**Background**

Builders of laser cutters, routers and packaging machines need a compact AC servo motor with a built-in encoder for their feed axes. We make motor components on our own lines and will build this motor there, 20,000 a year. Two longer, stronger motors will follow in the same frame. Only parts that depend on length should change for them.

**Goals**

- 0.75 kW: 2.4 N m continuous at 3000 rpm and 7.1 N m peak, in both directions.
- Run from the customer's 220 V three-phase drive, which gives 3 A continuous and 9 A peak.
- Incremental position signal of 2500 lines, with index and commutation tracks, on a 5 V supply.
- Cogging below 3% of rated torque, for smooth slow feeds.
- 20,000 h of bearing life at 3000 rpm with 390 N across the shaft at mid-key and 150 N pushing inward.
- Encoder and leads replaceable without drawing the rotor.

**Constraints**

- Mounting: a flat machine plate with a 30 mm shaft hole and no centring bore. Four M6 screws on a 100 mm circle, with heads on the motor side.
- Shaft end: 16 mm (0/−0.018), tip 35 mm from the mounting face. Key 5 × 5 × 25, starting 3 mm from the tip; M5 thread in the end. Hubs use the front 28 mm.
- Body within 90 mm square and 170 mm behind the mounting face. On one side the cable exit may reach 60 mm from the axis.
- Mass up to 4 kg with leads.
- Separate power and encoder leads, at least 0.5 m long, leaving toward the shaft end. They end in a 4-way and a 15-way plug, pitch 4.14 mm.
- IP65 for the motor body; the plugs are excluded.
- Air of 0 to 40 °C, continuous duty, thermal class F.
- No holding brake; the drive is separate.

The designer's answer:

### What the shaft and the drive demand

Rated power is 2.4 N m × 314 rad/s = 754 W. The drive's current sets the torque constant: 2.4/3 = 0.80 N m/A.

The front bearing's centre lies 16 mm behind the mounting face and the rear one's 99.5 mm. The 390 N acts 19.5 mm in front of the face. The front bearing therefore carries 390 × 119/83.5 = 556 N and the rear one 166 N.

### Fitting the torque into 170 mm

| Choice | Alternative | At the brief's limits | Taken |
|---|---|---|---|
| Magnets | Ferrite, about a third of the remanence | Stack grows from 54 to about 160 mm; body about 255 mm | NdFeB arcs on the rotor surface |
| Winding | Overlapping coils | About 20 mm of coil end per side; body about 173 mm | One coil per tooth, 8 mm ends |
| Frame | One deep casting | 1° of draft over 91.5 mm costs 1.6 mm per side, and each length needs a die | Extruded housing between two cast shields |
| Cable exit | Upright glands | A 7 mm cable with a 28 mm inner bend radius, from a pad at 39 mm, reaches 74 mm | Low hood, cables level |

The housing, stator, rotor with its shaft, and tie bolts grow for the longer motors. The end castings stay.

### Twelve teeth, eight poles

The stator has a 51.6 mm bore and the banded rotor is 50.6 mm across, which leaves a 0.5 mm gap. I estimate the gap field at 0.89 T, so a pole carries 2 × 0.89 × 0.0258 × 0.054/4 = 0.62 mWb.

Each tooth has 47 turns, and four coils in series make a phase. With a winding factor of 0.866 and a row-offset factor of 0.966, the constant is 1.5 × 4 × √2 × 188 × 0.866 × 0.966 × 0.62 mWb = 0.83 N m/A. Rated torque then takes 2.9 A and peak torque 8.6 A, before saturation. The back-EMF at 3000 rpm is about 150 V between lines, which leaves 70 V for resistance and inductance.

Teeth 6.5 mm wide run at about 1.5 T. The yoke is 3.6 mm deep at the slot corners and reaches about 1.6 T.

Twelve teeth and eight poles cog 24 times a turn, every 15°. Two magnet rows offset by half of that, 7.5°, cancel the main term. A tab in the rotor sheets lies half the offset from a pole. Turning the front pack over gives both rows from one stamping and one shaft keyway.

At full speed a 9.3 g magnet pulls outward with only about 21 N. Glue holds it, and a glass band keeps fragments out of the gap.

### Bearings in warm aluminium

A 6204 in front locates the rotor. If its aluminium seat warms by 80 K, it opens by 11e-6 × 80 × 47 = 0.04 mm more than the ring, so the press fit lets go. The outer ring therefore stands 0.15 mm proud, and a screwed plate clamps it against its shoulder. A circlip and a shaft collar hold the inner ring.

The rear 6202 slides, pushed by a wave washer of 160 N. That exceeds the 150 N inward thrust when cold. Heat lengthens the frame about 0.09 mm more than the shaft and costs some 12 N, which is too much.

The greatest bending moment is 390 × 35.5 = 13.8 N m at the front bearing. On 20 mm that is 18 MPa nominal, and about the same on the 19.6 mm wheel run-out behind it. Tripled for the notch, that is about 55 MPa, against a fatigue limit near 250 MPa for C45. The key's flank in the shaft sees 888 N on 20 × 2.6 mm, or 17 MPa at peak torque.

### Holding the frame together, and keeping water out

Four M4 tie bolts run from notches in the front shield to threads in the rear one. At 1.8 N m each carries about 2.25 kN. With the frame 80 K warmer, expansion adds at most 1.9 kN, for 4.2 kN against a proof load of about 5.1 kN. Under the head that presses about 230 MPa on A380, which yields near 160 MPa, so a hardened washer must be added. Headed to 102 mm, they have 6 mm of full thread in the aluminium.

The corners are relieved, and a 10 mm M6 head keeps 2.6 mm from the housing. The bolts pass outside the O-rings, which are squeezed by 19%. The shaft seal sits in a carrier fitted after the rotor. Its empty seat lets a sleeve press on the front bearing's inner ring.

### An encoder that must not fight the shaft

The encoder is bought closed, with its own bearings. At 3000 rpm it gives 125 kHz and is rated for 200 kHz. Bolted rigidly, it would force its bearings to follow every run-out. A formed leaf spring lets it float. At an estimated 160 N/mm across the shaft, 0.02 mm of run-out costs 3 N. Arc slots trim the commutation tracks by 6° either way.

### Two leads through one low hood

The hood comes down over both cables. Two pairs of jaws squeeze each jacket from 7 to 5.8 mm, and one rubber moulding seals the pad and both cables. A divider parts mains cores from encoder cores. They loop round opposite sides of the encoder, so the cover can be drawn off before unplugging. Earth has its own screw on the rear shield.

### Materials and processes at 20,000 a year

| Piece | Material | Process | What it asks of the shape |
|---|---|---|---|
| Shields, encoder cover | A380 | Die casting, machined seats | Draft, cored wells, ribs |
| Housing | 6063-T6 | Extruded, sawn, bored | One section throughout |
| Stator and rotor sheets | M400-50A | Progressive stamping | 108 of each, 0.5 mm |
| Shaft | C45 | Turned, milled, ground | Wheel run-outs at the shoulders |
| Seal carrier | 6061-T6 | Turned | Both seats in one chucking |
| Bearing plate | DX51D | Stamped | Flat |
| Leaf spring | 301 | Stamped, formed | Bends at 45° to the grain |
| Balance rings | C260 brass | Stamped | Holes for balancing putty |
| Tie bolts | 23MnB4 | Headed, thread-rolled | Shank at thread-blank diameter |
| Hood, cable stop | PA6-GF30 | Injection moulding | Draft, thin walls |
| Cable seal | NBR | Rubber moulding | Oversize where it seals |
| End insulators | PBT-GF30 | Injection moulding | One moulding for both ends |
| Slot wedges | PBT-GF30 | Sawn profile | Constant T section |
| Slot liners, label | PET | Die cutting | Liners folded hot |
| Wiring board | FR4 | Etched | A ring round the rear hub |

Bearings, shaft seal, O-rings, magnets, wire, encoder, plugs and small screws are bought.

### Building it and getting back in

1. Weld the stator stack, insulate, wind and wedge it, solder the wiring board and varnish.
2. Drop it into the warmed housing.
3. Build and balance the rotor, then add the rear bearing, the front shield with its bearing, and the circlip.
4. Insert the rotor, fit the rear shield and tighten the tie bolts.
5. Press in the shaft seal with its carrier.
6. Fit the encoder and set its phase with DC in the winding.
7. Connect the leads and close the cover.

For service, four screws free the cover. Phase plug, harness plug and earth lug then part the leads. A new encoder must be phased again.

### Check against the brief

| Target | Verdict |
|---|---|
| 2.4 and 7.1 N m within 3 and 9 A | To be tested: 2.9 and 8.6 A calculated, little margin for saturation. A field calculation at 9 A must first confirm the stack's length |
| 3000 rpm at 220 V | To be tested: about 150 V back-EMF |
| 2500 lines, index, commutation, 5 V | Met: all in the bought encoder's rating |
| Cogging under 3% | To be tested |
| 20,000 h bearing life | Fatigue life met: about 45,000 h front and 47,000 h rear, from catalogue ratings of 12.7 and 7.8 kN with the 160 N preload. Grease life to be worked out for hot bearings, then tested |
| Mounting and shaft end | Sizes met: 6.5 mm holes on 100 mm, shaft 15.99 mm, tip at 35 mm, key 3 mm from it, M5. The 0/−0.018 limits aren't in the model yet and must be added |
| 90 mm square, 170 mm, 60 mm | Met: 86, 149 and 51.8 mm |
| 4 kg | Met: 3.4 kg |
| Leads, 0.5 m, with 4-way and 15-way plugs | Met: about 0.56 and 0.58 m, toward the shaft end, plugs at 4.14 mm pitch |
| IP65 | To be tested |
| 40 °C, continuous, class F | To be tested |
| Shared parts for longer motors | Met: shields, cover, encoder and sheet tooling carry over |
| Service without drawing the rotor | Met |
| 20,000 a year | Processes chosen for it; line rate to be tested |

Heat is the main risk. Three amperes in 0.6 mm wire is 10.6 A/mm², and the wiring board may reach about 110 °C. The copper loss, 45 W cold, needs a thermal calculation before release, which must include the encoder's 105 °C limit. When hot, the preload falls to about 148 N, so full inward thrust can take up the front bearing's axial play; a stronger wave washer must be chosen and the bearing lives reworked. The seal track is left unhardened at 3.1 m/s; the seal wants about 45 HRC, so induction hardening has to be added. With no centring bore, alignment depends on 0.5 mm of play in the mounting holes. How the machine will line up the shaft is still to be asked of the buyer.

design.py (build123d, millimetres) builds the pieces and their assembly, and ends with product, the parts list, where each made piece names the folder of its shop programs. Its other words: bodies: what moves as one, the first standing still; joins: how the copies of a body hold; joints: a tree, each at 0 in the pose drawn; cables: drawn only; order: each copy with the way it comes from, and how far; show: about six seconds of the product at work; part_of: the larger machine; in_place: wound, tied or threaded where it sits; yearly: how many are made in a year; spec: the ratings, loads, sizes and flows of such a product; drives: what moves each axis; tolerances: datums, sizes and fits that matter, by piece. Part 1 of 2:

FILE: design.py
"""AC servo motor, 90 frame: 0.75 kW, 2.4 N m at 3000 rpm, 220 V, with a 2500-line encoder.

Pieces are drawn with z along the shaft, toward the rear, and y upward. A station (..._Z) counts from the mounting face.
"""
from functools import cache
from math import asin, cos, degrees, radians, sin, tan

from build123d import *

# ---- Frame
FRAME = 86
FLANGE_T, HOUSING_L, REAR_T, COVER_L = 10, 91.5, 7.5, 40
REAR_Z = FLANGE_T + HOUSING_L
COVER_Z = REAR_Z + REAR_T
RELIEF, RELIEF_R = 27.5, 8.5                    # corner reliefs, which clear the mounting screws
BOLT_AT, BOLT_HOLE = (38.8, 23.4), 4.5
BOLT_L, BOLT_THREAD_L = 102, 12                 # headed to length: 1.5 d of full thread in the rear shield, and the tip 1 inside it
BOLT_SHANK, BOLT_HEAD = 3.55, (7, 4, 3, 2.2)    # the thread's blank; the head of ISO 4762 M4: across, high, key, socket's depth
STOCK, DRAFT, CORE_DRAFT, BLEND = 0.6, 1, 3, 0.6            # of the die castings
LEAD_IN, SLIP = 0.5, 0.02                       # chamfer of a seat; play of a pilot
CORD, GLAND_W, GLAND_DEPTH, GLAND_AT = 1.5, 2, 1.2, 1.3    # O-rings and their grooves

CORNER_D, FLANGE_DRAFT = 113, 0.8
MOUNT_PCD, MOUNT_D, MOUNT_SINK = 100, 6.5, 8
POCKET_ID, POCKET_OD, POCKET_DEPTH, SPOKE_W = 43.5, 67, 3, 6
NOTCH_W, NOTCH_DEPTH, NOTCH_BLEND = 9.6, 6, 1
FRONT_PILOT_D, FRONT_PILOT_L = 79, 5
FRONT_WEB, WELL_D, RIB_W, RIBS = 5.5, 73.5, 2.5, 8
CORING_R, CORING_W, CORING_ARC, CORING_DEPTH = 42.6, 3, (41, 24), 6   # behind each corner: from, over so many degrees
FRONT_BEARING, FRONT_BEARING_Z = (20, 47, 14, 28.6), 9      # 6204: bore, outside, width, inner ring
ABUTMENT_D, ABUTMENT_Z, SEAT_FIT = 41, 8, 0.005 # the bearing's seat is K7
COLLAR_Z = FRONT_BEARING_Z + FRONT_BEARING[2]
FRONT_HUB_D, FRONT_HUB_END = 55, COLLAR_Z - 0.15            # the outer ring stands proud, so that the bearing plate clamps it
PLATE_T, PLATE_EAR_D, PLATE_THREAD_L = 1.5, 8, 8

# ---- Seal carrier: the bright disc round the shaft. It goes in last, and its empty seat lets a press sleeve reach the bearing's inner ring.
CARRIER_D, CARRIER_Z, THROAT_D = 36, 0.3, 22.5
CARRIER_SEAT, CARRIER_FIT, CARRIER_END = 34, 0.06, 7.3
SEAL, SEAL_Z = (20, 30, 5), 1.8                 # double-lip seal: bore, outside, width; its sprung lip faces outward

# ---- Housing
TUBE_D, EXTRUDED_BORE = 85, 78
BAND_GROOVES = [(9.3, 13.5), (-13.5, -9.3)]     # each side of the flat band; the label's side has none
FIN_GROOVES = [(15, 19.5), (-19.5, -15), (-26, -21)]
LABEL_W, LABEL_L, LABEL_T, LABEL_Z = 29.5, 41, 0.2, 62.5

# ---- Stator: 12 teeth of 47 turns, 0.6 wire, which fill 78 % of a coil's section; four coils in series to a phase, in star
TEETH, SHEET, LAMINATIONS, STACK_Z = 12, 0.5, 108, 34
STACK_L = SHEET * LAMINATIONS
STATOR_D, STATOR_BORE, SHRINK_FIT = 80, 51.6, 0.1      # still tight with the housing at 100 C
TOOTH_W, TIP_ROOT, TIP_SLOPE, SLOT_MOUTH, SLOT_FLOOR, SLOT_R = 6.5, 27.3, 25, 2, 36, 0.75
PEG_R, PEG_HOLE, PEGS, WELD_GROOVE, WELDS = 37.8, 2, 3, 2, 6
LINER_T, LINER_OUT, LINER_LIP = 0.25, 2.4, 2.8  # over 2.5 of creepage from wire to iron, at the stack's ends and under the wedge
COIL_FROM, COIL_TO, COIL_CORNER, WIRE_D = 28, 34.7, 0.8, 0.6
NEEDLE_LANE, WEDGE_STEM, WEDGE_EDGE = 1.9, 1.2, 0.9     # for a needle of 1.4; the wedge's stem then parts the two phases there
CAP_T, CAP_H, CAP_LIP_H, CAP_D, CAP_BORE = LINER_OUT + COIL_CORNER, 9, 6.8, 78, 52
CAP_WALL, CAP_WALL_H, LIP_WING = (73.4, 76.2), 7.5, 1.5
PIN_AT, PIN_D, PIN_SUNK, PIN_L = (26.9, 2.3), 0.8, 3.5, 8   # two terminal pins on each tooth's lip
BOARD_PEG_R, BOARD_PEG_D, BOARD_PEG_H, BOARD_PEG_ANGLES = 35.7, 1.5, 3.4, (0, 120, 210)     # unevenly spaced: the board fits one way only
WIRING_OD, WIRING_ID, BOARD_T, PIN_HOLE, HEADER_HOLE = 72.4, 43, 1.6, 1.1, 1.4
HEADER_R, HEADER_ANGLE = 23.6, 45               # the phase header, between the first coil and the last
WIRING_Z = STACK_Z + STACK_L + CAP_H

# ---- Rotor: 8 poles in two offset rows
POLES, SKEW = 8, 7.5
CORE_D, CORE_BORE, CORE_RIB = 43, 22, (1, 0.6)
CORE_KEY_W, CORE_KEY_R = 3, 10.1                # a tab in the bore, half the skew off a pole; the front pack is turned over
INTERLOCKS, INTERLOCK_D, INTERLOCK_H = 4, 3, 0.25           # half-sheared pegs, which join the sheets in the die
MAGNET_T, MAGNET_EDGE, MAGNET_ARC, BAND_T = 3.5, 1.2, 42, 0.3
RING_D, RING_T, PUTTY_D, PUTTY_R = 47, 3, 4, 17

# ---- Shaft, with a DIN 6885 keyway
SHAFT_D, SHAFT_OUT, SHOULDER_Z, KEY_ANGLE = 16, 35, -4.5, -25
KEY_W, KEY_L, KEY_FROM_TIP, KEYWAY_DEPTH, KEY_HOLE = 5, 25, 3, 3, 10
END_THREAD, END_THREAD_L, END_DRILL_L, END_CONE_D = 5, 12, 16, 7        # depths
COLLAR_D, COLLAR_RELIEF, KNURL_FIT, BEARING_FIT = 26, 0.7, 0.06, 0.006      # both bearing seats are k5
REAR_SHOULDER_D, TAIL_D, TAIL_FROM, TAIL_END = 19, 8, 106, 140
SEAL_TRACK, SEAL_RAMP = SEAL[0] - 0.05, (1.6, 1.5)          # h11, so that the bearing passes freely; its lead-in, on the diameter and long
CLIP_D, CLIP_T, CLIP_W = 19, 1.2, 1.3           # DIN 471, 20
FLAT_DEPTH, FLAT_L = 0.5, 6                     # for the encoder's first set screw, in line with the core's keyway
UNDERCUT_W, UNDERCUT = 2, 0.4                   # run-out for the grinding wheel

# ---- Rear shield, from its joint face
REAR_BEARING, REAR_BEARING_Z = (15, 35, 11, 21.4), 94       # 6202
REAR_PILOT_L, REAR_HUB_D, REAR_HUB_L, REAR_WELL, REAR_THROAT = 4.5, 40, 8.5, 4, 17
WAVE_GAP, WAVE_T, WAVE_ID, WAVE_OD, WAVES = 1.5, 0.45, 29, 35.6, 4
WAVE_GROOVE_D, WAVE_GROOVE_W = 36, 2            # the split washer snaps in here
WAVE_Z = REAR_BEARING_Z + REAR_BEARING[2]
WAVE_FLOOR = WAVE_Z + WAVE_GAP - REAR_Z
COVER_PILOT_D, COVER_PILOT_ID, COVER_PILOT_L = 66, 59, 4.5
BOSS_R, BOSS_D, SPRING_ANGLES, EARTH_ANGLE = 27, 7, (0, 180), -60
HEADER_WINDOW, LATCH_SHIFT = (6.5, 19.2, 1.5), 1.4          # across, along and corner; it is longer on the latch's side
LUG_REACH, LUG_T, LUG_H = 6, 0.7, 7

# ---- Encoder cover, from its mouth
COVER_D, COVER_WALL, FOOT, FOOT_T = 69.5, 2.8, 77.5, 4
COVER_SCREW_AT = (23.7, 35.7)
PAD_W, PAD_Y = 34.6, 39

# ---- Cable hood, from the front edge of its base
HOOD_W, HOOD_L, HOOD_H, HOOD_Z = 34, 28, 11.5, 116.5
HOOD_SHOULDER, HOOD_ROOF, HOOD_RAKE, HOOD_CORNER, HOOD_HEEL = 7.2, 15, 5.5, 4.5, 4
HOOD_SCREWS = [(x, z) for z in (10, 22) for x in (-13, 13)]
HOOD_CBORE, HOOD_SEAT, HOOD_THREAD_L = 6, 5.1, 6.5
HOOD_WALL, HOOD_BOSS_D, HOOD_FOOT_D = 2, 8.2, 5.2           # the feet stand on the pad and set the gasket's squeeze
GASKET_T, GASKET_FITTED, GRIP_END, GRIP_SQUEEZE = 1.7, 1.3, 7.7, 0.3
WINDOW_W, WINDOW_FROM, WINDOW_TO, WINDOW_R = 17, 13.5, 25.5, 3.5
HOOD_Y = PAD_Y + GASKET_FITTED
CABLE_D, CABLE_X, CABLE_Y = 7, 4, 4.7
GRIP_D, CORE_WIRE = 6.6, 1.9                    # the seal squeezes each jacket
JAW_Z, JAW_T, JAW_BITE = (8.8, 12.1), 1.5, 0.6  # two pairs of jaws, on hood and cable stop, squeeze each jacket from 7 to 5.8
JACKET_END = 15.3
STOP_BASE, STOP_WALL, STOP_SKIRT, DIVIDER = 1.8, 1.3, 8.5, (-15.5, 8)           # from the pad

# ---- Encoder, a bought unit of the 35 frame, from the front of its body; and its leaf spring, from its feet
LEAF_T, LEAF_BEND, LEAF_H, LEAF_RING = 0.4, 1.6, 8, (17, 32)
LEG_X, LEG_W, ARM_W, LEAF_EDGE = 21.5, 14, 12, 3.3
TRIM = 6                                        # degrees either way, in the feet's slots
LEAF_Z = COVER_Z + COVER_PILOT_L
ENCODER_Z = LEAF_Z + LEAF_H + 1.8
BODY_D, BODY_H, BODY_PAD, LEAF_SCREW_Z, LEAF_THREAD_L = 35, 20, 18, 8, 4.5
HUB_D, HUB_COLLAR_D, HUB_COLLAR_L, SET_SCREW_Z, SET_SCREW_L = 12, 14, 7.5, -4.8, 3
POD_ANGLE, POD, POD_Z = 225, (24.5, 15, 7), 12.5            # the socket on its side: out to, wide, long
SOCKET_R, SOCKET = 21, (4.6, 12.4, 5)           # 16 ways in two rows, pitch 1.25

# ---- Plugs: Mini-Universal MATE-N-LOK
WAY, PLUG_BODY, PLUG_NOSE, PLUG_WALL = 4.14, 14, 9.7, 0.7
PHASE_WAY, HEADER_H, HEADER_FEET = 4.2, 12.7, 1 # the phase header and its plug share the winding's heat, and are Mini-Fit Sigma
SHELL, SHELL_SCREW = (28, 22, 17), (-7.5, 5)
SLEEVE_L, MARKER_D, MARKER_L = 49, 3.6, 10
TIE_R, TIE_WIRE, TWIST_L, TWIST_PITCH = 13.5, 1.2, 12, 10

ON_BASE = (Align.CENTER, Align.CENTER, Align.MIN)
UNDER = (Align.CENTER, Align.CENTER, Align.MAX)


def slope(angle):
    return tan(radians(angle))


def turn(point, angle):
    c, s = cos(radians(angle)), sin(radians(angle))
    return point[0] * c - point[1] * s, point[0] * s + point[1] * c


def polar(radius, angle):
    return turn((radius, 0), angle)


def circle_of(radius, count, start=0):
    return [polar(radius, start + 360 * k / count) for k in range(count)]


def pinwheel(point):
    return [turn(point, 90 * k) for k in range(4)]


def at_height(points, z):
    return [(x, y, z) for x, y in points]


def outline(corners):
    """A face through corners (x, y) or (x, y, corner radius)."""
    with BuildSketch() as face:
        with BuildLine():
            Polyline([c[:2] for c in corners], close=True)
        make_face()
        for x, y, radius in (c for c in corners if len(c) == 3):
            fillet(face.vertices().sort_by_distance((x, y, 0))[0], radius)
    return face.sketch


def section(corners):
    """Half of a round piece's section, through corners (diameter, z) or (diameter, z, corner radius)."""
    return Plane.XZ * outline([(d / 2, *rest) for d, *rest in corners])


def ring(inside, outside, start, end):
    return section([(inside, start), (outside, start), (outside, end), (inside, end)])


def pilot_waste(d, inside, face, length):
    """What the lathe takes off round a pilot that stands on a face: it leaves a lead-in and an O-ring groove."""
    way, d = (1 if length > 0 else -1), d - SLIP
    end, root, near, far = face + length, d - 2 * GLAND_DEPTH, face + way * GLAND_AT, face + way * (GLAND_AT + GLAND_W)
    return section([(2 * FRAME, face), (d, face), (d, near), (root, near), (root, far), (d, far), (d, end - way * LEAD_IN), (d - 2 * LEAD_IN, end),
                    (inside, end), (inside, end + way), (2 * FRAME, end + way)])


def level(builder, z):
    return builder.edges().filter_by(lambda edge: all(abs((edge @ t).Z - z) < 0.01 for t in (0, 0.5, 1)))


def rim_at(builder, d):
    return builder.edges().filter_by(GeomType.CIRCLE).filter_by(lambda edge: abs(2 * edge.radius - d) < 0.01)


def relieved_square(side, inset=0):
    """The frame's outline: a square whose corners are cut away."""
    half, wall, edge = side / 2 - inset, RELIEF - inset, 0.8 - inset
    return outline([(*turn((x, y), 90 * k), r) for k in range(4) for x, y, r in ((half, wall, edge), (wall, wall, RELIEF_R + inset), (wall, half, edge))])


def drafted_plate(side, top):
    """The two outlines of a cast plate that rises from the parting to z = top."""
    return [Pos(0, 0, -STOCK) * relieved_square(side), Pos(0, 0, top) * relieved_square(side, (top + STOCK) * slope(DRAFT))]


# ---------------------------------------------------------------- shields, housing and covers

def plate_screws():
    """Each lies opposite a slot, where the coil ends leave most room."""
    return circle_of(FRONT_HUB_D / 2, 4, 45)


@cache
def front_casting():
    parting, pilot_end, hub_end, lean = FLANGE_T + STOCK, FLANGE_T + FRONT_PILOT_L + STOCK, FRONT_HUB_END + STOCK, 2 * slope(CORE_DRAFT)
    with BuildLine() as coring:
        for k in range(4):
            CenterArc((0, 0), CORING_R, CORING_ARC[0] + 90 * k, CORING_ARC[1])
    with BuildPart() as casting:
        with BuildSketch(Plane.XY.offset(parting)) as flange:
            Rectangle(FRAME, FRAME)
            Circle(CORNER_D / 2, mode=Mode.INTERSECT)
            fillet(flange.vertices(), 1.5)
        extrude(amount=-(parting + STOCK), taper=FLANGE_DRAFT)
        pilot = FRONT_PILOT_D + 2 * STOCK
        revolve(section([(0, parting), (pilot + 0.3, parting), (pilot, pilot_end), (FRONT_HUB_D + 2, pilot_end), (FRONT_HUB_D + 2, hub_end), (0, hub_end)]), Axis.Z)
        fillet(rim_at(casting, pilot + 0.3), BLEND)
        # the well between hub and pilot, and its ribs
        rise = hub_end - FRONT_WEB
        revolve(section([(FRONT_HUB_D, hub_end), (FRONT_HUB_D + 1.2, FRONT_WEB, 1.5), (WELL_D - 1, FRONT_WEB, 1.5), (WELL_D - 1 + lean * rise, hub_end)]), Axis.Z, mode=Mode.SUBTRACT)
        with BuildSketch(Plane.XY.offset(FRONT_WEB - 1)):
            with PolarLocations((FRONT_HUB_D + WELL_D) / 4, RIBS, 180 / RIBS):
                Rectangle((WELL_D - FRONT_HUB_D) / 2 + 2, RIB_W + 0.5)
        extrude(amount=FLANGE_T + 2 - FRONT_WEB, taper=2)
        fillet(casting.edges(Select.NEW), BLEND)
        with BuildSketch(Plane.XY.offset(parting)):
            for arc in coring.edges():
                SlotArc(arc, CORING_W)
        extrude(amount=-CORING_DEPTH - STOCK, taper=CORE_DRAFT, mode=Mode.SUBTRACT)
        fillet(level(casting, FLANGE_T - CORING_DEPTH), BLEND)
        # bosses for the bearing plate
        with Locations(at_height(plate_screws(), FRONT_WEB - 1)):
            Cone(PLATE_EAR_D / 2 + 0.1, PLATE_EAR_D / 2 - 0.4, rise + 1, align=ON_BASE)
        # cored seats for bearing and seal carrier
        seat, carrier = FRONT_BEARING[1] - 2 * STOCK, CARRIER_SEAT - 2 * STOCK
        revolve(section([(0, -STOCK), (carrier - 0.6, -STOCK), (carrier + 0.2, ABUTMENT_Z + STOCK),
                         (ABUTMENT_D - 3 * STOCK, ABUTMENT_Z + STOCK, BLEND), (ABUTMENT_D - 2 * STOCK, FRONT_BEARING_Z + STOCK),
                         (seat - 0.8, FRONT_BEARING_Z + STOCK, 0.8), (seat + 0.3, hub_end), (0, hub_end)]), Axis.Z, mode=Mode.SUBTRACT)
        # face pockets
        with BuildSketch(Plane.XY.offset(-STOCK)) as pockets:
            Circle(POCKET_OD / 2)
            Circle(POCKET_ID / 2, mode=Mode.SUBTRACT)
            for angle in (45, 135):
                Rectangle(FRAME, SPOKE_W, rotation=angle, mode=Mode.SUBTRACT)
            fillet(pockets.vertices(), 1.5)
        extrude(amount=POCKET_DEPTH + STOCK, taper=CORE_DRAFT, mode=Mode.SUBTRACT)
        fillet(level(casting, POCKET_DEPTH), 0.8)
        # notches for the tie bolts' heads
        with BuildSketch(Plane.XY.offset(-STOCK)):
            for k, centre in enumerate(pinwheel((BOLT_AT[0] + NOTCH_W / 2 - 0.4, BOLT_AT[1]))):
                with Locations(centre):
                    SlotCenterToCenter(NOTCH_W, NOTCH_W, rotation=90 * k)
        extrude(amount=NOTCH_DEPTH + STOCK, taper=2, mode=Mode.SUBTRACT)
        mouths = [e for e in casting.edges(Select.NEW) if max(abs(e.center().X), abs(e.center().Y)) > FRAME / 2 - 0.5 and 1 < e.center().Z < NOTCH_DEPTH - 1]
        fillet(mouths, NOTCH_BLEND)
        with Locations(at_height(circle_of(MOUNT_PCD / 2, 4, 45), -STOCK)):
            Cone(MOUNT_D / 2 - 0.25, MOUNT_D / 2 - 0.75, parting + STOCK, align=ON_BASE, mode=Mode.SUBTRACT)
    return casting.part


def front_bore():
    """The turned bore, from the hub's end to the face, as (diameter, z)."""
    seat = FRONT_BEARING[1] - SEAT_FIT
    return [(seat + 2 * LEAD_IN, FRONT_HUB_END), (seat, FRONT_HUB_END - LEAD_IN), (seat, FRONT_BEARING_Z), (ABUTMENT_D, FRONT_BEARING_Z), (ABUTMENT_D, ABUTMENT_Z),
            (CARRIER_SEAT, ABUTMENT_Z), (CARRIER_SEAT, -1)]


def carrier_recess():
    """From the face: room for the seal carrier's flange, and the lead-in of its seat."""
    return [(CARRIER_D + 0.4, 0), (CARRIER_D, 0.2), (CARRIER_D, SEAL_Z), (CARRIER_SEAT + 0.6, SEAL_Z), (CARRIER_SEAT - 0.4, SEAL_Z + LEAD_IN)]


def make_front_shield():
    with BuildPart() as shield:
        add(front_casting())
        revolve(pilot_waste(FRONT_PILOT_D, WELL_D - 2, FLANGE_T, FRONT_PILOT_L), Axis.Z, mode=Mode.SUBTRACT)
        revolve(section([(0, -1), (0, FRONT_HUB_END + 1), (WELL_D, FRONT_HUB_END + 1), (WELL_D, FRONT_HUB_END), *front_bore()]), Axis.Z, mode=Mode.SUBTRACT)
        revolve(section([(0, -1), (2 * FRAME, -1), (2 * FRAME, 0), *carrier_recess(), (0, SEAL_Z + LEAD_IN)]), Axis.Z, mode=Mode.SUBTRACT)
        with Locations(at_height(plate_screws(), FRONT_HUB_END)):
            Hole(3 / 2, PLATE_THREAD_L)
            Hole(2.5 / 2, PLATE_THREAD_L + 1.2)
        with Locations(Plane.XY.reverse()):
            with Locations(circle_of(MOUNT_PCD / 2, 4, 45)):
                CounterSinkHole(MOUNT_D / 2, MOUNT_SINK / 2, counter_sink_angle=90)
        with Locations(pinwheel(BOLT_AT)):
            Hole(BOLT_HOLE / 2)
    return shield.part


def make_bearing_plate():
    """Clamps the front bearing's outer ring against its shoulder, hot or cold"""
    with BuildPart() as plate:
        with BuildSketch() as plan:
            Circle(FRONT_HUB_D / 2)
            with Locations(plate_screws()):
                Circle(PLATE_EAR_D / 2)
            fillet([v for v in plan.vertices() if abs(Vector(v).length - FRONT_HUB_D / 2) < 0.01 and abs(v.Y) > 1], 2)
            Circle(ABUTMENT_D / 2, mode=Mode.SUBTRACT)
        extrude(amount=PLATE_T)
        with Locations(plate_screws()):
            Hole(3.4 / 2)
    return plate.part


def carrier_outside():
    seat = CARRIER_SEAT + CARRIER_FIT
    return [(seat - 0.6, CARRIER_END), (seat, CARRIER_END - 0.8), (seat, SEAL_Z), (CARRIER_D - 0.2, SEAL_Z), (CARRIER_D - 0.2, CARRIER_Z)]


def carrier_bore():
    return [(SEAL[1] + 2 * LEAD_IN, CARRIER_END), (SEAL[1], CARRIER_END - 1), (SEAL[1], SEAL_Z), (THROAT_D, SEAL_Z), (THROAT_D, CARRIER_Z)]


def make_seal_carrier():
    with BuildPart() as carrier:
        revolve(section([*carrier_outside(), *reversed(carrier_bore())]), Axis.Z)
    return carrier.part


@cache
def housing_section():
    with BuildSketch() as grooves:
        for k in range(4):
            for low, high in FIN_GROOVES + (BAND_GROOVES if k != 1 else []):
                with Locations(turn((FRAME / 2, (low + high) / 2), 90 * k)):
                    Rectangle(FRAME / 2, high - low, rotation=90 * k)
        Circle(TUBE_D / 2, mode=Mode.SUBTRACT)
    with BuildSketch() as profile:
        add(relieved_square(FRAME))
        add(grooves.sketch, mode=Mode.SUBTRACT)
        fillet([v for v in profile.vertices() if max(abs(v.X), abs(v.Y)) > TUBE_D / 2 - 10 and min(abs(v.X), abs(v.Y)) < RELIEF - 1], 0.5)
        Circle(EXTRUDED_BORE / 2, mode=Mode.SUBTRACT)
        with Locations(pinwheel(BOLT_AT)):
            Circle(BOLT_HOLE / 2, mode=Mode.SUBTRACT)
    return profile.sketch


def housing_bore():
    """From the rear end: the stator's seat, its shoulder and the front pilot's seat."""
    shoulder = STACK_Z - FLANGE_T
    return [(STATOR_D + 2 * LEAD_IN, HOUSING_L), (STATOR_D, HOUSING_L - LEAD_IN), (STATOR_D, shoulder), (FRONT_PILOT_D, shoulder), (FRONT_PILOT_D, LEAD_IN), (FRONT_PILOT_D + 2 * LEAD_IN, 0)]


def make_housing():
    with BuildPart() as housing:
        extrude(housing_section(), HOUSING_L, dir=(0, 0, 1))
        revolve(section([(0, 0), (0, HOUSING_L), *housing_bore()]), Axis.Z, mode=Mode.SUBTRACT)
    return housing.part


def rear_bosses():
    return [polar(BOSS_R, angle) for angle in (*SPRING_ANGLES, EARTH_ANGLE)]


HEADER_PLACE = Rot(0, 0, HEADER_ANGLE) * Pos(HEADER_R, 0) * Rot(0, 0, 180)


@cache
def rear_casting():
    back, pilot_end, hub_end, top = REAR_T + STOCK, -REAR_PILOT_L - STOCK, -REAR_HUB_L - STOCK, REAR_T + COVER_PILOT_L + STOCK
    with BuildPart() as casting:
        loft(drafted_plate(FRAME, back), ruled=True)
        pilot = STATOR_D + 2 * STOCK
        revolve(section([(0, -STOCK), (pilot + 0.3, -STOCK), (pilot, pilot_end), (REAR_HUB_D + 2, pilot_end), (REAR_HUB_D + 2, hub_end), (0, hub_end)]), Axis.Z)
        fillet(rim_at(casting, pilot + 0.3), BLEND)
        revolve(section([(REAR_HUB_D - 0.5, hub_end), (REAR_HUB_D + 0.5, REAR_WELL, 1.5), (WELL_D - 0.3, REAR_WELL, 1.5), (WELL_D + 1, hub_end)]), Axis.Z, mode=Mode.SUBTRACT)
        with BuildSketch(Plane.XY.offset(REAR_WELL + 1)):      # ribs, clear of the phase header
            with PolarLocations((REAR_HUB_D + WELL_D) / 4, 5, 90, 300):
                Rectangle((WELL_D - REAR_HUB_D) / 2 + 3, RIB_W + 0.3)
        extrude(amount=-REAR_WELL, taper=2)
        fillet(casting.edges(Select.NEW), BLEND)
        # the cover's pilot, with bosses for leaf spring and earth screw
        pilot = COVER_PILOT_D + 2 * STOCK
        revolve(section([(COVER_PILOT_ID - 0.5, back), (pilot + 0.3, back), (pilot, top), (COVER_PILOT_ID, top)]), Axis.Z)
        with Locations(at_height(rear_bosses(), back)):
            Cone(BOSS_D / 2 + 0.25, BOSS_D / 2, top - back, align=ON_BASE)
        fillet([edge for edge in level(casting, back) if edge.position_at(0.5).length < Vector(pilot / 2 + 1, 0, back).length], BLEND)
        with BuildSketch(Plane(HEADER_PLACE * Pos(0, -LATCH_SHIFT, REAR_WELL - 2))):
            RectangleRounded(*HEADER_WINDOW)
        extrude(amount=back - REAR_WELL + 2.5, taper=1.5, mode=Mode.SUBTRACT)
        seat, floor = REAR_BEARING[1] - 2 * STOCK, WAVE_FLOOR - STOCK
        revolve(section([(0, hub_end), (seat + 0.3, hub_end), (seat - 0.8, floor, 0.8), (REAR_THROAT, floor), (REAR_THROAT - 0.4, back), (0, back)]), Axis.Z, mode=Mode.SUBTRACT)
    return casting.part


def rear_bore():
    """The floating bearing's seat, from the hub's end."""
    seat = REAR_BEARING[1] + SLIP
    return [(seat + 2 * LEAD_IN, -REAR_HUB_L), (seat, LEAD_IN - REAR_HUB_L), (seat, WAVE_FLOOR), (REAR_THROAT - 2, WAVE_FLOOR)]


def make_rear_shield():
    with BuildPart() as shield:
        add(rear_casting())
        revolve(pilot_waste(STATOR_D, WELL_D - 2, 0, -REAR_PILOT_L), Axis.Z, mode=Mode.SUBTRACT)
        revolve(pilot_waste(COVER_PILOT_D, 0, REAR_T, COVER_PILOT_L), Axis.Z, mode=Mode.SUBTRACT)
        revolve(section([(REAR_THROAT - 2, -REAR_HUB_L - 1), (WELL_D, -REAR_HUB_L - 1), (WELL_D, -REAR_HUB_L), *rear_bore()]), Axis.Z, mode=Mode.SUBTRACT)
        with Locations(pinwheel(BOLT_AT)):
            Hole(4 / 2)
        with Locations(pinwheel(COVER_SCREW_AT) + rear_bosses()):
            Hole(3 / 2)
        revolve(ring(REAR_BEARING[1], WAVE_GROOVE_D, WAVE_FLOOR - WAVE_GROOVE_W, WAVE_FLOOR), Axis.Z, mode=Mode.SUBTRACT)
    return shield.part


@cache
def cover_casting():
    grow = 2 * (COVER_L + STOCK) * slope(DRAFT)
    with BuildPart() as casting:
        with BuildSketch(Plane.XY.offset(-STOCK)) as cup:
            Circle((COVER_D + grow) / 2)
            Rectangle(PAD_W + grow, PAD_Y + 0.2 + grow / 2, align=(Align.CENTER, Align.MIN))
            roots, top = cup.vertices().group_by(Axis.Y)[-2:]
            fillet(roots, 0.6)
            fillet(top, 1.8)
        extrude(amount=COVER_L + STOCK, taper=DRAFT)
        fillet(level(casting, COVER_L), 0.8)
        loft(drafted_plate(FOOT, FOOT_T), ruled=True)
        fillet([edge for edge in casting.edges(Select.NEW) if edge in level(casting, FOOT_T)], BLEND)
        mouth, floor = COVER_PILOT_D - 0.8, COVER_L - COVER_WALL
        revolve(section([(0, -STOCK), (mouth, -STOCK), (mouth - grow, floor, 2), (0, floor)]), Axis.Z, mode=Mode.SUBTRACT)
    return casting.part


def cover_bore():
    depth = COVER_PILOT_L + 1
    return [(COVER_PILOT_D + 2 * LEAD_IN, 0), (COVER_PILOT_D, LEAD_IN), (COVER_PILOT_D, depth), (COVER_PILOT_D - 2, depth + 1)]


def window_plan(grow=0):
    with BuildSketch() as window:
        with Locations((0, (WINDOW_FROM + WINDOW_TO) / 2)):
            RectangleRounded(WINDOW_W + 2 * grow, WINDOW_TO - WINDOW_FROM + 2 * grow, WINDOW_R + grow)
    return window.sketch


def make_encoder_cover():
    with BuildPart() as cover:
        add(cover_casting())
        revolve(section([(COVER_PILOT_D - 2, -1), (2 * FRAME, -1), (2 * FRAME, 0), *cover_bore()]), Axis.Z, mode=Mode.SUBTRACT)
        with Locations(pinwheel(COVER_SCREW_AT)):
            Hole(3.4 / 2)
        pad = Plane((0, PAD_Y, HOOD_Z - COVER_Z), x_dir=(-1, 0, 0), z_dir=(0, 1, 0))
        with Locations(pad):
            Box(FRAME, FRAME, 2, align=ON_BASE, mode=Mode.SUBTRACT)
            with Locations(HOOD_SCREWS):
                Hole(3 / 2, HOOD_THREAD_L)
                Hole(2.5 / 2, HOOD_THREAD_L + 1.2)
        extrude(pad * window_plan(), -10, mode=Mode.SUBTRACT)
    return cover.part


HOOD_BASE = Plane((0, 0, 0), x_dir=(-1, 0, 0), z_dir=(0, 1, 0))


def hood_plan():
    half = HOOD_W / 2
    return outline([(-half, 0), (half, 0), (half, HOOD_L - HOOD_CORNER), (half - HOOD_CORNER, HOOD_L), (HOOD_CORNER - half, HOOD_L), (-half, HOOD_L - HOOD_CORNER)])


@cache
def hood_block():
    """The hood's outside: its plan, less the sloping shoulders, the raked front and the heel."""
    half, roof = HOOD_W / 2, HOOD_ROOF / 2
    with BuildPart() as block:
        extrude(HOOD_BASE * hood_plan(), HOOD_H, dir=(0, 1, 0), taper=DRAFT)
        extrude(outline([(-half, 0), (half, 0), (half, HOOD_SHOULDER), (roof, HOOD_H), (-roof, HOOD_H), (-half, HOOD_SHOULDER)]), HOOD_L, dir=(0, 0, 1), mode=Mode.INTERSECT)
        side = [(0, 0), (HOOD_L, 0), (HOOD_L, HOOD_H - HOOD_HEEL), (HOOD_L - HOOD_HEEL - 1, HOOD_H), (HOOD_RAKE, HOOD_H)]
        extrude(Plane.ZY * outline(side), HOOD_W, both=True, mode=Mode.INTERSECT)
    return block.part


@cache
def hood_room(wall=HOOD_WALL):
    with BuildPart() as room:
        add(hood_block())
        add(offset(hood_block(), -wall, openings=hood_block().faces().sort_by(Axis.Y)[0], kind=Kind.INTERSECTION, mode=Mode.PRIVATE), mode=Mode.SUBTRACT)
        fillet([e for e in room.edges() if e.center().Y > 0.1], 0.8)
    return room.part


def cable_places():
    return [(side * CABLE_X, CABLE_Y) for side in (1, -1)]


def hood_arch(grow=0):
    """The cables' way through the front wall. It is open below, so that the hood comes down over them."""
    radius = CABLE_D / 2 + 0.1 + grow
    with BuildSketch() as arch:
        add(outline([(side * (CABLE_X + radius + lean), y) for side, lean, y in ((1, 0.2, -1), (1, 0, CABLE_Y), (-1, 0, CABLE_Y), (-1, 0.2, -1))]))
        with Locations(cable_places()):
            Circle(radius)
    return arch.sketch


def jaws(width, way, height):
    """Ribs that stand on the cables' middle plane, above it (way 1) or below, each with two shallow seats."""
    with BuildPart() as ribs:
        with BuildSketch(HOOD_BASE.offset(CABLE_Y)):
            with Locations([(0, z) for z in JAW_Z]):
                Rectangle(width, JAW_T)
        extrude(amount=way * height, taper=-DRAFT)
        with Locations([(x, y - way * JAW_BITE) for x, y in cable_places()]):
            Cylinder(CABLE_D / 2, HOOD_L, align=ON_BASE, mode=Mode.SUBTRACT)
    return ribs.part


def make_cable_hood():
    upper_jaws = jaws(2 * HOOD_SCREWS[1][0], 1, HOOD_H - CABLE_Y)
    with BuildPart() as hood:
        add(hood_block())
        fillet([e for e in hood.edges() if e.center().Y > 0.1], 0.5)
        add(hood_room(), mode=Mode.SUBTRACT)
        with BuildPart() as bosses:
            with Locations(HOOD_BASE):
                with Locations(HOOD_SCREWS):
                    Cone(HOOD_BOSS_D / 2, HOOD_BOSS_D / 2 + 0.2, HOOD_H, align=ON_BASE)
            add(upper_jaws)
            add(hood_room(), mode=Mode.INTERSECT)
        with Locations(HOOD_BASE):
            with Locations(HOOD_SCREWS):
                Cylinder(HOOD_FOOT_D / 2, GASKET_FITTED, align=UNDER)
            with Locations(at_height(HOOD_SCREWS, HOOD_SEAT)):
                Cone(HOOD_CBORE / 2 - 0.1, HOOD_CBORE / 2 + 0.05, HOOD_H - HOOD_SEAT, align=ON_BASE, mode=Mode.SUBTRACT)
                Cone(1.7, 1.62, HOOD_SEAT + GASKET_FITTED, align=UNDER, mode=Mode.SUBTRACT)
        extrude(hood_arch(), GRIP_END - 1, dir=(0, 0, 1), mode=Mode.SUBTRACT)
    return hood.part


def make_cable_seal():
    """A gasket for the hood, with a bulkhead that grips both cables and is squeezed between the hood's walls and front bosses; its nose fills the arch under them."""
    with BuildPart() as nose:
        extrude(hood_arch(GRIP_SQUEEZE), GRIP_END - 1, dir=(0, 0, 1))
        Box(HOOD_W, CABLE_Y, 2 * HOOD_L, align=(Align.CENTER, Align.MIN, Align.CENTER), mode=Mode.INTERSECT)
        add(Pos(0, 0, GRIP_SQUEEZE) * hood_block(), mode=Mode.INTERSECT)
    with BuildPart() as seal:
        add(hood_room(HOOD_WALL - GRIP_SQUEEZE))
        with Locations((0, 0, GRIP_END)):
            Box(2 * HOOD_SCREWS[1][0], 2 * HOOD_H, GRIP_END, align=UNDER, mode=Mode.INTERSECT)
        with Locations(HOOD_BASE):
            with Locations(HOOD_SCREWS[:2]):
                Cone(HOOD_BOSS_D / 2 - GRIP_SQUEEZE, HOOD_BOSS_D / 2 - GRIP_SQUEEZE + 0.2, HOOD_H, align=ON_BASE, mode=Mode.SUBTRACT)
        add(nose.part)
        with BuildSketch(HOOD_BASE.offset(-GASKET_FITTED)):
            add(hood_plan())
            with Locations(HOOD_SCREWS):
                Circle(HOOD_FOOT_D / 2 + 0.1, mode=Mode.SUBTRACT)
            add(window_plan(0.3), mode=Mode.SUBTRACT)
            with Locations((0, GRIP_END)):
                Rectangle(WINDOW_W + 0.6, WINDOW_FROM + WINDOW_R - GRIP_END, align=(Align.CENTER, Align.MIN), mode=Mode.SUBTRACT)
        extrude(amount=GASKET_T, dir=(0, 1, 0))
        with Locations(cable_places()):
            Cylinder(GRIP_D / 2, GRIP_END, align=ON_BASE, mode=Mode.SUBTRACT)
    return seal.part


def make_cable_stop():
    """The lower jaws of the cable clamp. Its skirt keys it in the cover's window and guards that edge; a divider parts the mains cores from the encoder's"""
    pad, front, (low, high) = HOOD_BASE.offset(-GASKET_FITTED), GRIP_END + 0.15, DIVIDER
    lower_jaws, skirt, chute = jaws(WINDOW_W - 0.4, -1, CABLE_Y), window_plan(-0.05), window_plan(-0.05 - STOP_WALL)
    with BuildPart() as stop:
        with BuildSketch(pad):
            add(skirt)
            with Locations((0, front)):
                Rectangle(WINDOW_W - 0.1, WINDOW_FROM + WINDOW_R - front, align=(Align.CENTER, Align.MIN))
        extrude(amount=STOP_BASE, taper=DRAFT)
        extrude(pad * skirt, -STOP_SKIRT, taper=DRAFT)
        for depth in (STOP_BASE, -STOP_SKIRT):
            extrude(pad * chute, depth, taper=-DRAFT, mode=Mode.SUBTRACT)
            fillet(stop.faces().sort_by(Axis.Y)[-1 if depth > 0 else 0].inner_wires()[0].edges(), 0.6)
        add(lower_jaws)
        for start, depth in ((WINDOW_FROM + 0.6, low), (WINDOW_FROM + 0.6, STOP_BASE - 0.7), (JACKET_END + 0.5, high)):
            with BuildSketch(pad):
                with Locations((0, WINDOW_TO - 0.6)):
                    Rectangle(STOP_WALL + 0.2, WINDOW_TO - 0.6 - start, align=(Align.CENTER, Align.MAX))
            extrude(amount=depth, taper=DRAFT)
    return stop.part


def bolt_head():
    """From the shank to the axis, as (diameter, z)."""
    d, height, _, _ = BOLT_HEAD
    return [(BOLT_SHANK, -0.2), (BOLT_SHANK + 0.4, 0), (d - 0.4, 0), (d, 0.2), (d, height - 0.4), (d - 0.8, height), (0, height)]


def make_tie_bolt():
    """Class 8.8. Its slender shank stretches with the warm housing."""
    _, height, key, depth = BOLT_HEAD
    run_out = BOLT_THREAD_L - BOLT_L
    with BuildPart() as bolt:
        revolve(section([(0, -BOLT_L), (4 - 2 * LEAD_IN, -BOLT_L), (4, LEAD_IN - BOLT_L), (4, run_out), (BOLT_SHANK, run_out), *bolt_head()]), Axis.Z)
        with BuildSketch(Plane.XY.offset(height)):
            RegularPolygon(key / 2, 6, major_radius=False)
        extrude(amount=-depth, mode=Mode.SUBTRACT)
    return bolt.part


def label_corners():
    return [(x * LABEL_W / 2, y * LABEL_L / 2, 2) for x, y in ((1, 1), (-1, 1), (-1, -1), (1, -1))]


def make_label():
    with BuildPart() as label:
        extrude(outline(label_corners()), LABEL_T, dir=(0, 0, 1))
    return label.part


# ---------------------------------------------------------------- stator

PITCH = 360 / TEETH


def slot_side():
    """One side of the slot that lies along x: the corners at its floor, at the tooth tip's root and at its mouth."""
    half, lean = TOOTH_W / 2, radians(PITCH / 2)
    floor, root = turn(((SLOT_FLOOR - half * sin(lean)) / cos(lean), half), -PITCH / 2), turn((TIP_ROOT, half), -PITCH / 2)
    mouth = (root[0] + (root[1] + SLOT_MOUTH / 2) * slope(TIP_SLOPE - PITCH / 2), -SLOT_MOUTH / 2)
    return floor, root, mouth


def slot_corners(angle):
    floor, root, mouth = slot_side()
    side = [(STATOR_BORE / 2 - 1, mouth[1]), (*mouth, 0.3), (*root, SLOT_R), (*floor, SLOT_R)]
    return [(*turn(c[:2], angle), *c[2:]) for c in side + [(x, -y, *r) for x, y, *r in reversed(side)]]


def slots():
    return [outline(slot_corners(PITCH * (k + 0.5))) for k in range(TEETH)]


def make_stator_lamination():
    with BuildPart() as lamination:
        with BuildSketch():
            Circle((STATOR_D + SHRINK_FIT) / 2)
            Circle(STATOR_BORE / 2, mode=Mode.SUBTRACT)
            add(slots(), mode=Mode.SUBTRACT)
            with Locations(circle_of(PEG_R, PEGS, 90)):
                Circle(PEG_HOLE / 2, mode=Mode.SUBTRACT)
            with Locations(circle_of(STATOR_D / 2, WELDS)):
                Circle(WELD_GROOVE / 2, mode=Mode.SUBTRACT)
        extrude(amount=SHEET)
    return lamination.part


def pin_places(tooth):
    """The two terminal pins of the tooth at this angle: the clockwise one first."""
    return [turn((PIN_AT[0], side * PIN_AT[1]), tooth) for side in (-1, 1)]


def all_pins():
    return [place for k in range(TEETH) for place in pin_places(PITCH * k)]


def make_end_insulator():
    """Covers yoke and teeth. On each tooth a lip, which holds the terminal pins, and a post, which carries the wiring board, keep the coil end in."""
    inside, outside = CAP_WALL
    lip, post = COIL_FROM - 0.05, COIL_TO + 0.15
    wing = TOOTH_W / 2 + LIP_WING
    side = [(CAP_BORE / 2 - 1, wing), (TIP_ROOT - LIP_WING * slope(TIP_SLOPE), wing), (TIP_ROOT, TOOTH_W / 2), (lip, TOOTH_W / 2)]
    lip_plan = outline([(x, -y) for x, y in side] + side[::-1])
    with BuildPart() as insulator:
        for k in range(TEETH):
            across = Plane((*polar(TIP_ROOT - 0.5, PITCH * k), 0), x_dir=(*polar(1, PITCH * k + 90), 0), z_dir=(*polar(1, PITCH * k), 0))
            tooth = outline([(-TOOTH_W / 2, 0), (TOOTH_W / 2, 0), (TOOTH_W / 2, CAP_T, COIL_CORNER), (-TOOTH_W / 2, CAP_T, COIL_CORNER)])
            extrude(across * tooth, inside / 2 - TIP_ROOT + 1, dir=across.z_dir)
            extrude(Rot(0, 0, PITCH * k) * lip_plan, CAP_LIP_H, dir=(0, 0, 1), taper=0.5)
        Cone(CAP_BORE / 2, CAP_BORE / 2 + CAP_H * slope(0.5), CAP_H, align=ON_BASE, mode=Mode.SUBTRACT)
        revolve(section([(inside, 0), (CAP_D, 0), (CAP_D - 0.1, CAP_T - 1), (outside + 0.1, CAP_T - 1), (outside, CAP_WALL_H), (inside + 0.2, CAP_WALL_H)]), Axis.Z)
        for reach, height in ((inside / 2 + 0.2, CAP_WALL_H), (inside / 2 - 0.1, CAP_H)):       # stepped back at the top, clear of the rear shield's pilot
            with BuildSketch():
                with PolarLocations(post, TEETH):
                    Rectangle(reach - post, TOOTH_W - 2 * COIL_CORNER, align=(Align.MIN, Align.CENTER))
            extrude(amount=height, taper=0.5)
        with Locations(at_height([polar(BOARD_PEG_R, angle) for angle in BOARD_PEG_ANGLES], CAP_H)):
            Cone(BOARD_PEG_D / 2, BOARD_PEG_D / 2 - 0.25, BOARD_PEG_H, align=ON_BASE)
        with Locations(circle_of(PEG_R, PEGS, 90)):
            Cone(PEG_HOLE / 2 - 0.15, PEG_HOLE / 2 - 0.07, 2, align=UNDER)
        with Locations(at_height(all_pins(), CAP_LIP_H)):
            Hole((PIN_D + 2 * SLIP) / 2, PIN_SUNK)
    return insulator.part


def liner_path():
    """The liner's outside, lip to lip."""
    floor, root, mouth = (Vector(p) for p in slot_side())
    side = [root + (mouth - root).normalized() * LINER_LIP, root, floor]
    return [(p.X, p.Y) for p in side] + [(p.X, -p.Y) for p in reversed(side)]


def make_slot_liner():
    with BuildPart() as liner:
        with BuildSketch():
            with BuildLine():
                FilletPolyline(liner_path(), radius=SLOT_R)
                offset(amount=LINER_T, side=Side.LEFT)
            make_face()
        extrude(amount=STACK_L + 2 * LINER_OUT, dir=(0, 0, 1))
    return liner.part


def wedge_corners():
    """A T: its head lies on the liner's lips and shuts the slot's mouth, its stem stands in the needle's lane."""
    _, root, mouth = (Vector(p) for p in slot_side())
    along = (mouth - root).normalized()
    lifted = root + Vector(along.Y, -along.X) * (LINER_T + 0.01)
    edge, toe = lifted + along * WEDGE_EDGE, lifted + along * LINER_LIP
    under_coil = lambda y: ((COIL_FROM - 0.01 + y * sin(radians(PITCH / 2))) / cos(radians(PITCH / 2)), y)
    side = [(toe.X, toe.Y), (edge.X, edge.Y), under_coil(edge.Y), under_coil(-WEDGE_STEM / 2), (SLOT_FLOOR - LINER_T - 0.05, -WEDGE_STEM / 2)]
    return side + [(x, -y) for x, y in reversed(side)]


def make_slot_wedge():
    with BuildPart() as wedge:
        extrude(outline(wedge_corners()), STACK_L + 2 * LINER_OUT, dir=(0, 0, 1))
    return wedge.part


def make_coil():
    """Wound on the tooth along x; the needle wraps each end round a terminal pin."""
    width, length, lip = TOOTH_W + 2 * LINER_T, STACK_L + 2 * CAP_T, STACK_L / 2 + CAP_LIP_H
    with BuildPart() as coil:
        for x in (COIL_FROM, COIL_TO):
            depth = x * slope(PITCH / 2) - NEEDLE_LANE / 2 / cos(radians(PITCH / 2)) - width / 2
            with BuildSketch(Plane.YZ.offset(x)):
                RectangleRounded(width + 2 * depth, length + 2 * depth, depth + COIL_CORNER)
        loft()
        with BuildSketch(Plane.YZ):
            RectangleRounded(width, length, COIL_CORNER)
        extrude(amount=STATOR_D, mode=Mode.SUBTRACT)
        with Locations(at_height(pin_places(0), lip + WIRE_D)):
            Cylinder(PIN_D / 2 + WIRE_D, 2 * WIRE_D)
            Cylinder(WIRE_D / 2, COIL_TO - PIN_AT[0] - 0.5, rotation=(0, 90, 0), align=ON_BASE)
            Hole(PIN_D / 2 + 0.01)
    return coil.part


def header_ways():
    """U, V and W."""
    return [tuple((HEADER_PLACE * Pos(0, k * PHASE_WAY)).position)[:2] for k in (-1, 0, 1)]


def make_wiring_board():
    with BuildPart() as board:
        with BuildSketch():
            Circle(WIRING_OD / 2)
            Circle(WIRING_ID / 2, mode=Mode.SUBTRACT)
            for angle in BOARD_PEG_ANGLES:
                with Locations(polar(BOARD_PEG_R + 1, angle)):
                    SlotCenterToCenter(2, BOARD_PEG_D + 0.1, rotation=angle, mode=Mode.SUBTRACT)
        extrude(amount=BOARD_T)
        with Locations(all_pins()):
            Hole(PIN_HOLE / 2)
        with Locations(header_ways()):
            Hole(HEADER_HOLE / 2)
    return board.part

# ---------------------------------------------------------------- rotor

def shaft_front():
    """From the tip to the collar, as (diameter, z)."""
    end, seat = SHAFT_D - 0.01, FRONT_BEARING[0] + BEARING_FIT
    return [(end - 2 * LEAD_IN, -SHAFT_OUT), (end, LEAD_IN - SHAFT_OUT), (end, SHOULDER_Z, 0.8), (SEAL_TRACK - SEAL_RAMP[0], SHOULDER_Z), (SEAL_TRACK, SHOULDER_Z + SEAL_RAMP[1]),
            (SEAL_TRACK, FRONT_BEARING_Z - 1), (seat, FRONT_BEARING_Z - 0.5), (seat, COLLAR_Z), (COLLAR_D - 2 * LEAD_IN, COLLAR_Z), (COLLAR_D, COLLAR_Z + LEAD_IN)]


def shaft_rear():
    """From the tail to the collar."""
    tail, seat, core = TAIL_D - SLIP, REAR_BEARING[0] + BEARING_FIT, CORE_BORE + KNURL_FIT
    start, end = STACK_Z - RING_T, STACK_Z + STACK_L + RING_T + 1
    return [(tail - 2 * LEAD_IN, TAIL_END), (tail, TAIL_END - LEAD_IN), (tail, TAIL_FROM, 1), (seat - 2 * LEAD_IN, TAIL_FROM), (seat, TAIL_FROM - LEAD_IN), (seat, REAR_BEARING_Z),
            (REAR_SHOULDER_D, REAR_BEARING_Z), (REAR_SHOULDER_D, end), (core - 2 * LEAD_IN, end), (core, end - 1), (core, start), (COLLAR_D, start)]


def shaft_grooves():
    """(root diameter, from, width): the circlip's groove, the wheel's two run-outs, and the relief at the collar."""
    return [(CLIP_D, FRONT_BEARING_Z - CLIP_W, CLIP_W), (FRONT_BEARING[0] - UNDERCUT, COLLAR_Z - UNDERCUT_W, UNDERCUT_W),
            (CORE_BORE - UNDERCUT, STACK_Z - RING_T, COLLAR_RELIEF), (REAR_BEARING[0] - UNDERCUT, REAR_BEARING_Z, UNDERCUT_W)]


KEY_Z = KEY_FROM_TIP + KEY_L / 2 - SHAFT_OUT
KEY_SEAT = Plane((0, SHAFT_D / 2 - KEYWAY_DEPTH - 0.04, KEY_Z), x_dir=(0, 0, 1), z_dir=(0, 1, 0))
CORE_KEYWAY = (STACK_Z - 0.3, STACK_Z + STACK_L + RING_T + 1, CORE_KEY_W + 0.05, CORE_KEY_R - 0.2)      # from, to, wide, floor; open to the rear
FLAT_Y, FLAT_Z = TAIL_D / 2 - FLAT_DEPTH, ENCODER_Z + SET_SCREW_Z


def make_shaft():
    tip, core = -SHAFT_OUT, END_THREAD - 0.8
    with BuildPart() as shaft:
        revolve(section([(0, tip), *shaft_front(), *reversed(shaft_rear()), (0, TAIL_END)]), Axis.Z)
        for root, start, width in shaft_grooves():
            revolve(ring(root, COLLAR_D + 2, start, start + width), Axis.Z, mode=Mode.SUBTRACT)
        # tapped centre hole DIN 332 D at the tip, plain one at the tail
        cone = (END_CONE_D - END_THREAD) / 2 / slope(30)
        revolve(section([(0, tip), (END_CONE_D, tip), (END_THREAD, tip + cone), (END_THREAD, tip + END_THREAD_L), (core, tip + END_THREAD_L), (core, tip + END_DRILL_L),
                         (0, tip + END_DRILL_L + core / 2 / slope(59))]), Axis.Z, mode=Mode.SUBTRACT)
        revolve(section([(0, TAIL_END), (3, TAIL_END), (0, TAIL_END - 1.5 / slope(30))]), Axis.Z, mode=Mode.SUBTRACT)
        with BuildSketch(KEY_SEAT):
            SlotOverall(KEY_L, KEY_W - 0.015)
        extrude(amount=KEY_W, mode=Mode.SUBTRACT)
        start, end, width, floor = CORE_KEYWAY
        with BuildSketch(Plane((0, floor, (start + end) / 2), x_dir=(0, 0, 1), z_dir=(0, 1, 0))):
            SlotCenterToCenter(end - start, width)
        extrude(amount=KEY_W, mode=Mode.SUBTRACT)
        with Locations((0, FLAT_Y, FLAT_Z)):
            Box(TAIL_D, TAIL_D, FLAT_L, align=(Align.CENTER, Align.MIN, Align.CENTER), mode=Mode.SUBTRACT)
    return shaft.part


def interlocks():
    """The end sheet's pegs enter the balance ring's holes."""
    return circle_of(PUTTY_R, INTERLOCKS, 45 + SKEW / 2)


def core_outline():
    width, height = CORE_RIB
    with BuildSketch() as core:
        Circle(CORE_D / 2)
        with PolarLocations(CORE_D / 2, POLES, 180 / POLES + SKEW / 2):
            RectangleRounded(2 * height, width, 0.25)
        Circle(CORE_BORE / 2, mode=Mode.SUBTRACT)
        with Locations((0, CORE_KEY_R)):
            RectangleRounded(CORE_KEY_W, 2, 0.25, align=(Align.CENTER, Align.MIN))
    return core.sketch


def make_rotor_lamination():
    plan = core_outline()
    with BuildPart() as lamination:
        extrude(plan, SHEET, dir=(0, 0, 1))
        with Locations(at_height(interlocks(), SHEET)):
            Cylinder((INTERLOCK_D + 0.02) / 2, INTERLOCK_H, align=ON_BASE)
        with Locations(interlocks()):
            Cylinder(INTERLOCK_D / 2, INTERLOCK_H, align=ON_BASE, mode=Mode.SUBTRACT)
    return lamination.part


def make_balance_ring():
    with BuildPart() as balance:
        revolve(ring(CORE_BORE, RING_D, 0, RING_T), Axis.Z)
        with PolarLocations(PUTTY_R, POLES):
            Hole(PUTTY_D / 2)
    return balance.part


def make_magnet():
    inner, half = CORE_D / 2 + 0.02, MAGNET_ARC / 2
    with BuildPart() as magnet:
        with BuildSketch():
            with BuildLine():
                ThreePointArc(polar(inner, -half), (inner, 0), polar(inner, half))
                ThreePointArc(polar(inner + MAGNET_EDGE, -half), (CORE_D / 2 + MAGNET_T, 0), polar(inner + MAGNET_EDGE, half))
                for side in (-half, half):
                    Line(polar(inner, side), polar(inner + MAGNET_EDGE, side))
            make_face()
        extrude(amount=STACK_L / 2, dir=(0, 0, 1))
    return magnet.part


def make_magnet_band():
    with BuildPart() as band:
        revolve(ring(CORE_D + 2 * MAGNET_T, CORE_D + 2 * (MAGNET_T + BAND_T), 0, STACK_L), Axis.Z)
    return band.part


# ---------------------------------------------------------------- encoder

def leaf_screw_planes(out=0):
    return [Plane((0, side * (BODY_PAD + out), LEAF_SCREW_Z), z_dir=(0, side, 0)) for side in (1, -1)]


def make_encoder_body():
    """The encoder's fixed part: closed, with its preloaded bearings, optics and line drivers inside, and a latching socket that opens to the front."""
    reach, width, length = POD
    with BuildPart() as body:
        revolve(section([(HUB_D + 0.1, 0), (BODY_D, 0, 0.5), (BODY_D, BODY_H, 1.5), (HUB_D + 0.1, BODY_H)]), Axis.Z)
        with Locations(*leaf_screw_planes()):
            Box(6, 6, 2, align=UNDER)
            Hole(2.5 / 2, LEAF_THREAD_L)
        with Locations(Rot(0, 0, POD_ANGLE)):
            with Locations((reach, 0, POD_Z)):
                Box(reach - BODY_D / 2 + 3, width, length, align=(Align.MAX, Align.CENTER, Align.MIN))
            with Locations((SOCKET_R, 0, POD_Z)):
                Box(*SOCKET, align=ON_BASE, mode=Mode.SUBTRACT)
        catch = outline([(reach, POD_Z + 0.5), (reach + 0.9, POD_Z + 2.4), (reach, POD_Z + 2.4)])
        extrude(Rot(0, 0, POD_ANGLE) * (Plane.XZ * catch), 1.5, both=True)
    return body.part


def set_screw_planes(out=0):
    """At the tips: the first screw bears on the shaft's flat, the second on its round."""
    return [Plane((*polar(radius + out, angle), SET_SCREW_Z), z_dir=(*polar(1, angle), 0)) for radius, angle in ((FLAT_Y, 90), ((TAIL_D - SLIP) / 2, 0))]


def make_encoder_hub():
    """The encoder's turning part, with its collar in front."""
    front, step = -HUB_COLLAR_L, -0.3
    with BuildPart() as hub:
        revolve(section([(TAIL_D, front + LEAD_IN), (TAIL_D + 2 * LEAD_IN, front), (HUB_COLLAR_D, front, 0.3), (HUB_COLLAR_D, step), (HUB_D, step),
                         (HUB_D, BODY_H - 0.5), (TAIL_D, BODY_H - 0.5)]), Axis.Z)
        with Locations(*set_screw_planes(-0.5)):
            Cylinder(3 / 2, HUB_COLLAR_D / 2, align=ON_BASE, mode=Mode.SUBTRACT)
    return hub.part


def make_harness_plug():
    """Its nose rises from z = 0 into the socket; the latch hooks behind the socket's catch."""
    depth, width, length = SOCKET
    wall = POD[0] - SOCKET_R
    latch = [(depth / 2 - 0.5, -4), (wall + 1.9, -4), (wall + 1.9, 4.2), (wall + 1.2, 4.2), (wall + 0.3, 2.9), (wall + 0.3, 2.45), (wall + 1.1, 2.45), (wall + 1.1, -3), (depth / 2 - 0.5, -3)]
    with BuildPart() as plug:
        Box(depth - 0.1, width - 0.1, length, align=ON_BASE)
        chamfer(plug.edges().group_by(Axis.Z)[-1], 0.3)
        Box(depth - 0.1, width - 0.1, 4, align=UNDER)
        extrude(Plane.XZ * outline(latch), 2, both=True)
    return plug.part


def leaf_paths():
    """The underside of one leg, out to its foot, as (x, z); and of one arm, as (y, z)."""
    plate, top = LEAF_H - LEAF_T, ENCODER_Z - LEAF_Z + LEAF_SCREW_Z + LEAF_EDGE
    inner, outer = LEAF_BEND, LEAF_BEND + LEAF_T
    return ([(0, plate), (LEG_X, plate, inner), (LEG_X, 0, outer), (BOSS_R + LEAF_EDGE, 0)], [(0, plate), (BODY_PAD + LEAF_T, plate, outer), (BODY_PAD + LEAF_T, top)])


def trim_slot():
    """An arc about the shaft, in the foot on +x."""
    with BuildLine() as middle:
        CenterArc((0, 0), BOSS_R, -TRIM, 2 * TRIM)
    with BuildSketch() as slot:
        SlotArc(middle.edge(), 3.2)
    return slot.sketch


def make_leaf_spring():
    """A cross coupling. Two legs stand on the rear shield and flex along x, two arms hold the encoder and flex along y:
    160 N/mm across the shaft, 25 N/mm along it, and 145 N m/rad about it."""
    (leg, arm), inner, outer = leaf_paths(), LEAF_BEND, LEAF_BEND + LEAF_T
    leg_section = outline([*leg, (leg[-1][0], LEAF_T), (LEG_X + LEAF_T, LEAF_T, inner), (LEG_X + LEAF_T, LEAF_H, outer), (0, LEAF_H)])
    arm_section = outline([*arm, (BODY_PAD, arm[-1][1]), (BODY_PAD, LEAF_H, inner), (0, LEAF_H)])
    slot = trim_slot()
    with BuildPart() as leaf:
        with Locations((0, 0, LEAF_H)):
            Cylinder(LEAF_RING[1] / 2, LEAF_T, align=UNDER)
        for half in (Rot(0, 0, 0), Rot(0, 0, 180)):
            extrude(half * (Plane.XZ * leg_section), LEG_W / 2, both=True)
            extrude(half * (Plane.YZ * arm_section), ARM_W / 2, both=True)
            extrude(half * slot, LEAF_T, dir=(0, 0, 1), mode=Mode.SUBTRACT)
        fillet(leaf.edges().filter_by(lambda edge: abs(edge.length - LEAF_T) < 0.001 and (abs(edge.center().X) > BOSS_R + LEAF_EDGE - 0.01 or edge.center().Z > arm[-1][1] - 0.01)), 1)
        Hole(LEAF_RING[0] / 2)
        with Locations(Plane.XZ.shift_origin((0, 0, arm[-1][1] - LEAF_EDGE))):
            Hole(2.7 / 2)
    return leaf.part


# ---------------------------------------------------------------- standard parts

def shank(d, length):
    return section([(0, 0), (d, 0), (d, 0.12 * d - length), (0.76 * d, -length), (0, -length)])


def make_socket_screw(d, length, head, key):
    with BuildPart() as screw:
        revolve(shank(d, length), Axis.Z)
        revolve(section([(0, 0), (head, 0), (head, 0.9 * d), (head - 0.2 * d, d), (0, d)]), Axis.Z)
        with BuildSketch(Plane.XY.offset(d)):
            RegularPolygon(key / 2, 6, major_radius=False)
        extrude(amount=-0.55 * d, mode=Mode.SUBTRACT)
    return screw.part


def make_pan_screw(d, length):
    head, height = {2: (4, 1.6), 2.5: (5, 2.1), 3: (5.6, 2.4)}[d]
    with BuildPart() as screw:
        revolve(shank(d, length), Axis.Z)
        revolve(section([(0, 0), (head, 0), (head, height, 0.55 * height), (0, height)]), Axis.Z)
        with BuildSketch(Plane.XY.offset(height)):
            for angle in (0, 90):
                Rectangle(d, d / 4, rotation=angle)
        extrude(amount=-0.6 * height, mode=Mode.SUBTRACT)
    return screw.part


def make_button_screw():
    """M3 x 8."""
    with BuildPart() as screw:
        revolve(shank(3, 8), Axis.Z)
        revolve(section([(0, 0), (5.7, 0), (5.7, 0.25), (5.2, 0.66), (2.5, 1.65), (0, 1.65)]), Axis.Z)
        with BuildSketch(Plane.XY.offset(1.65)):
            RegularPolygon(2 / 2, 6, major_radius=False)
        extrude(amount=-1.05, mode=Mode.SUBTRACT)
    return screw.part
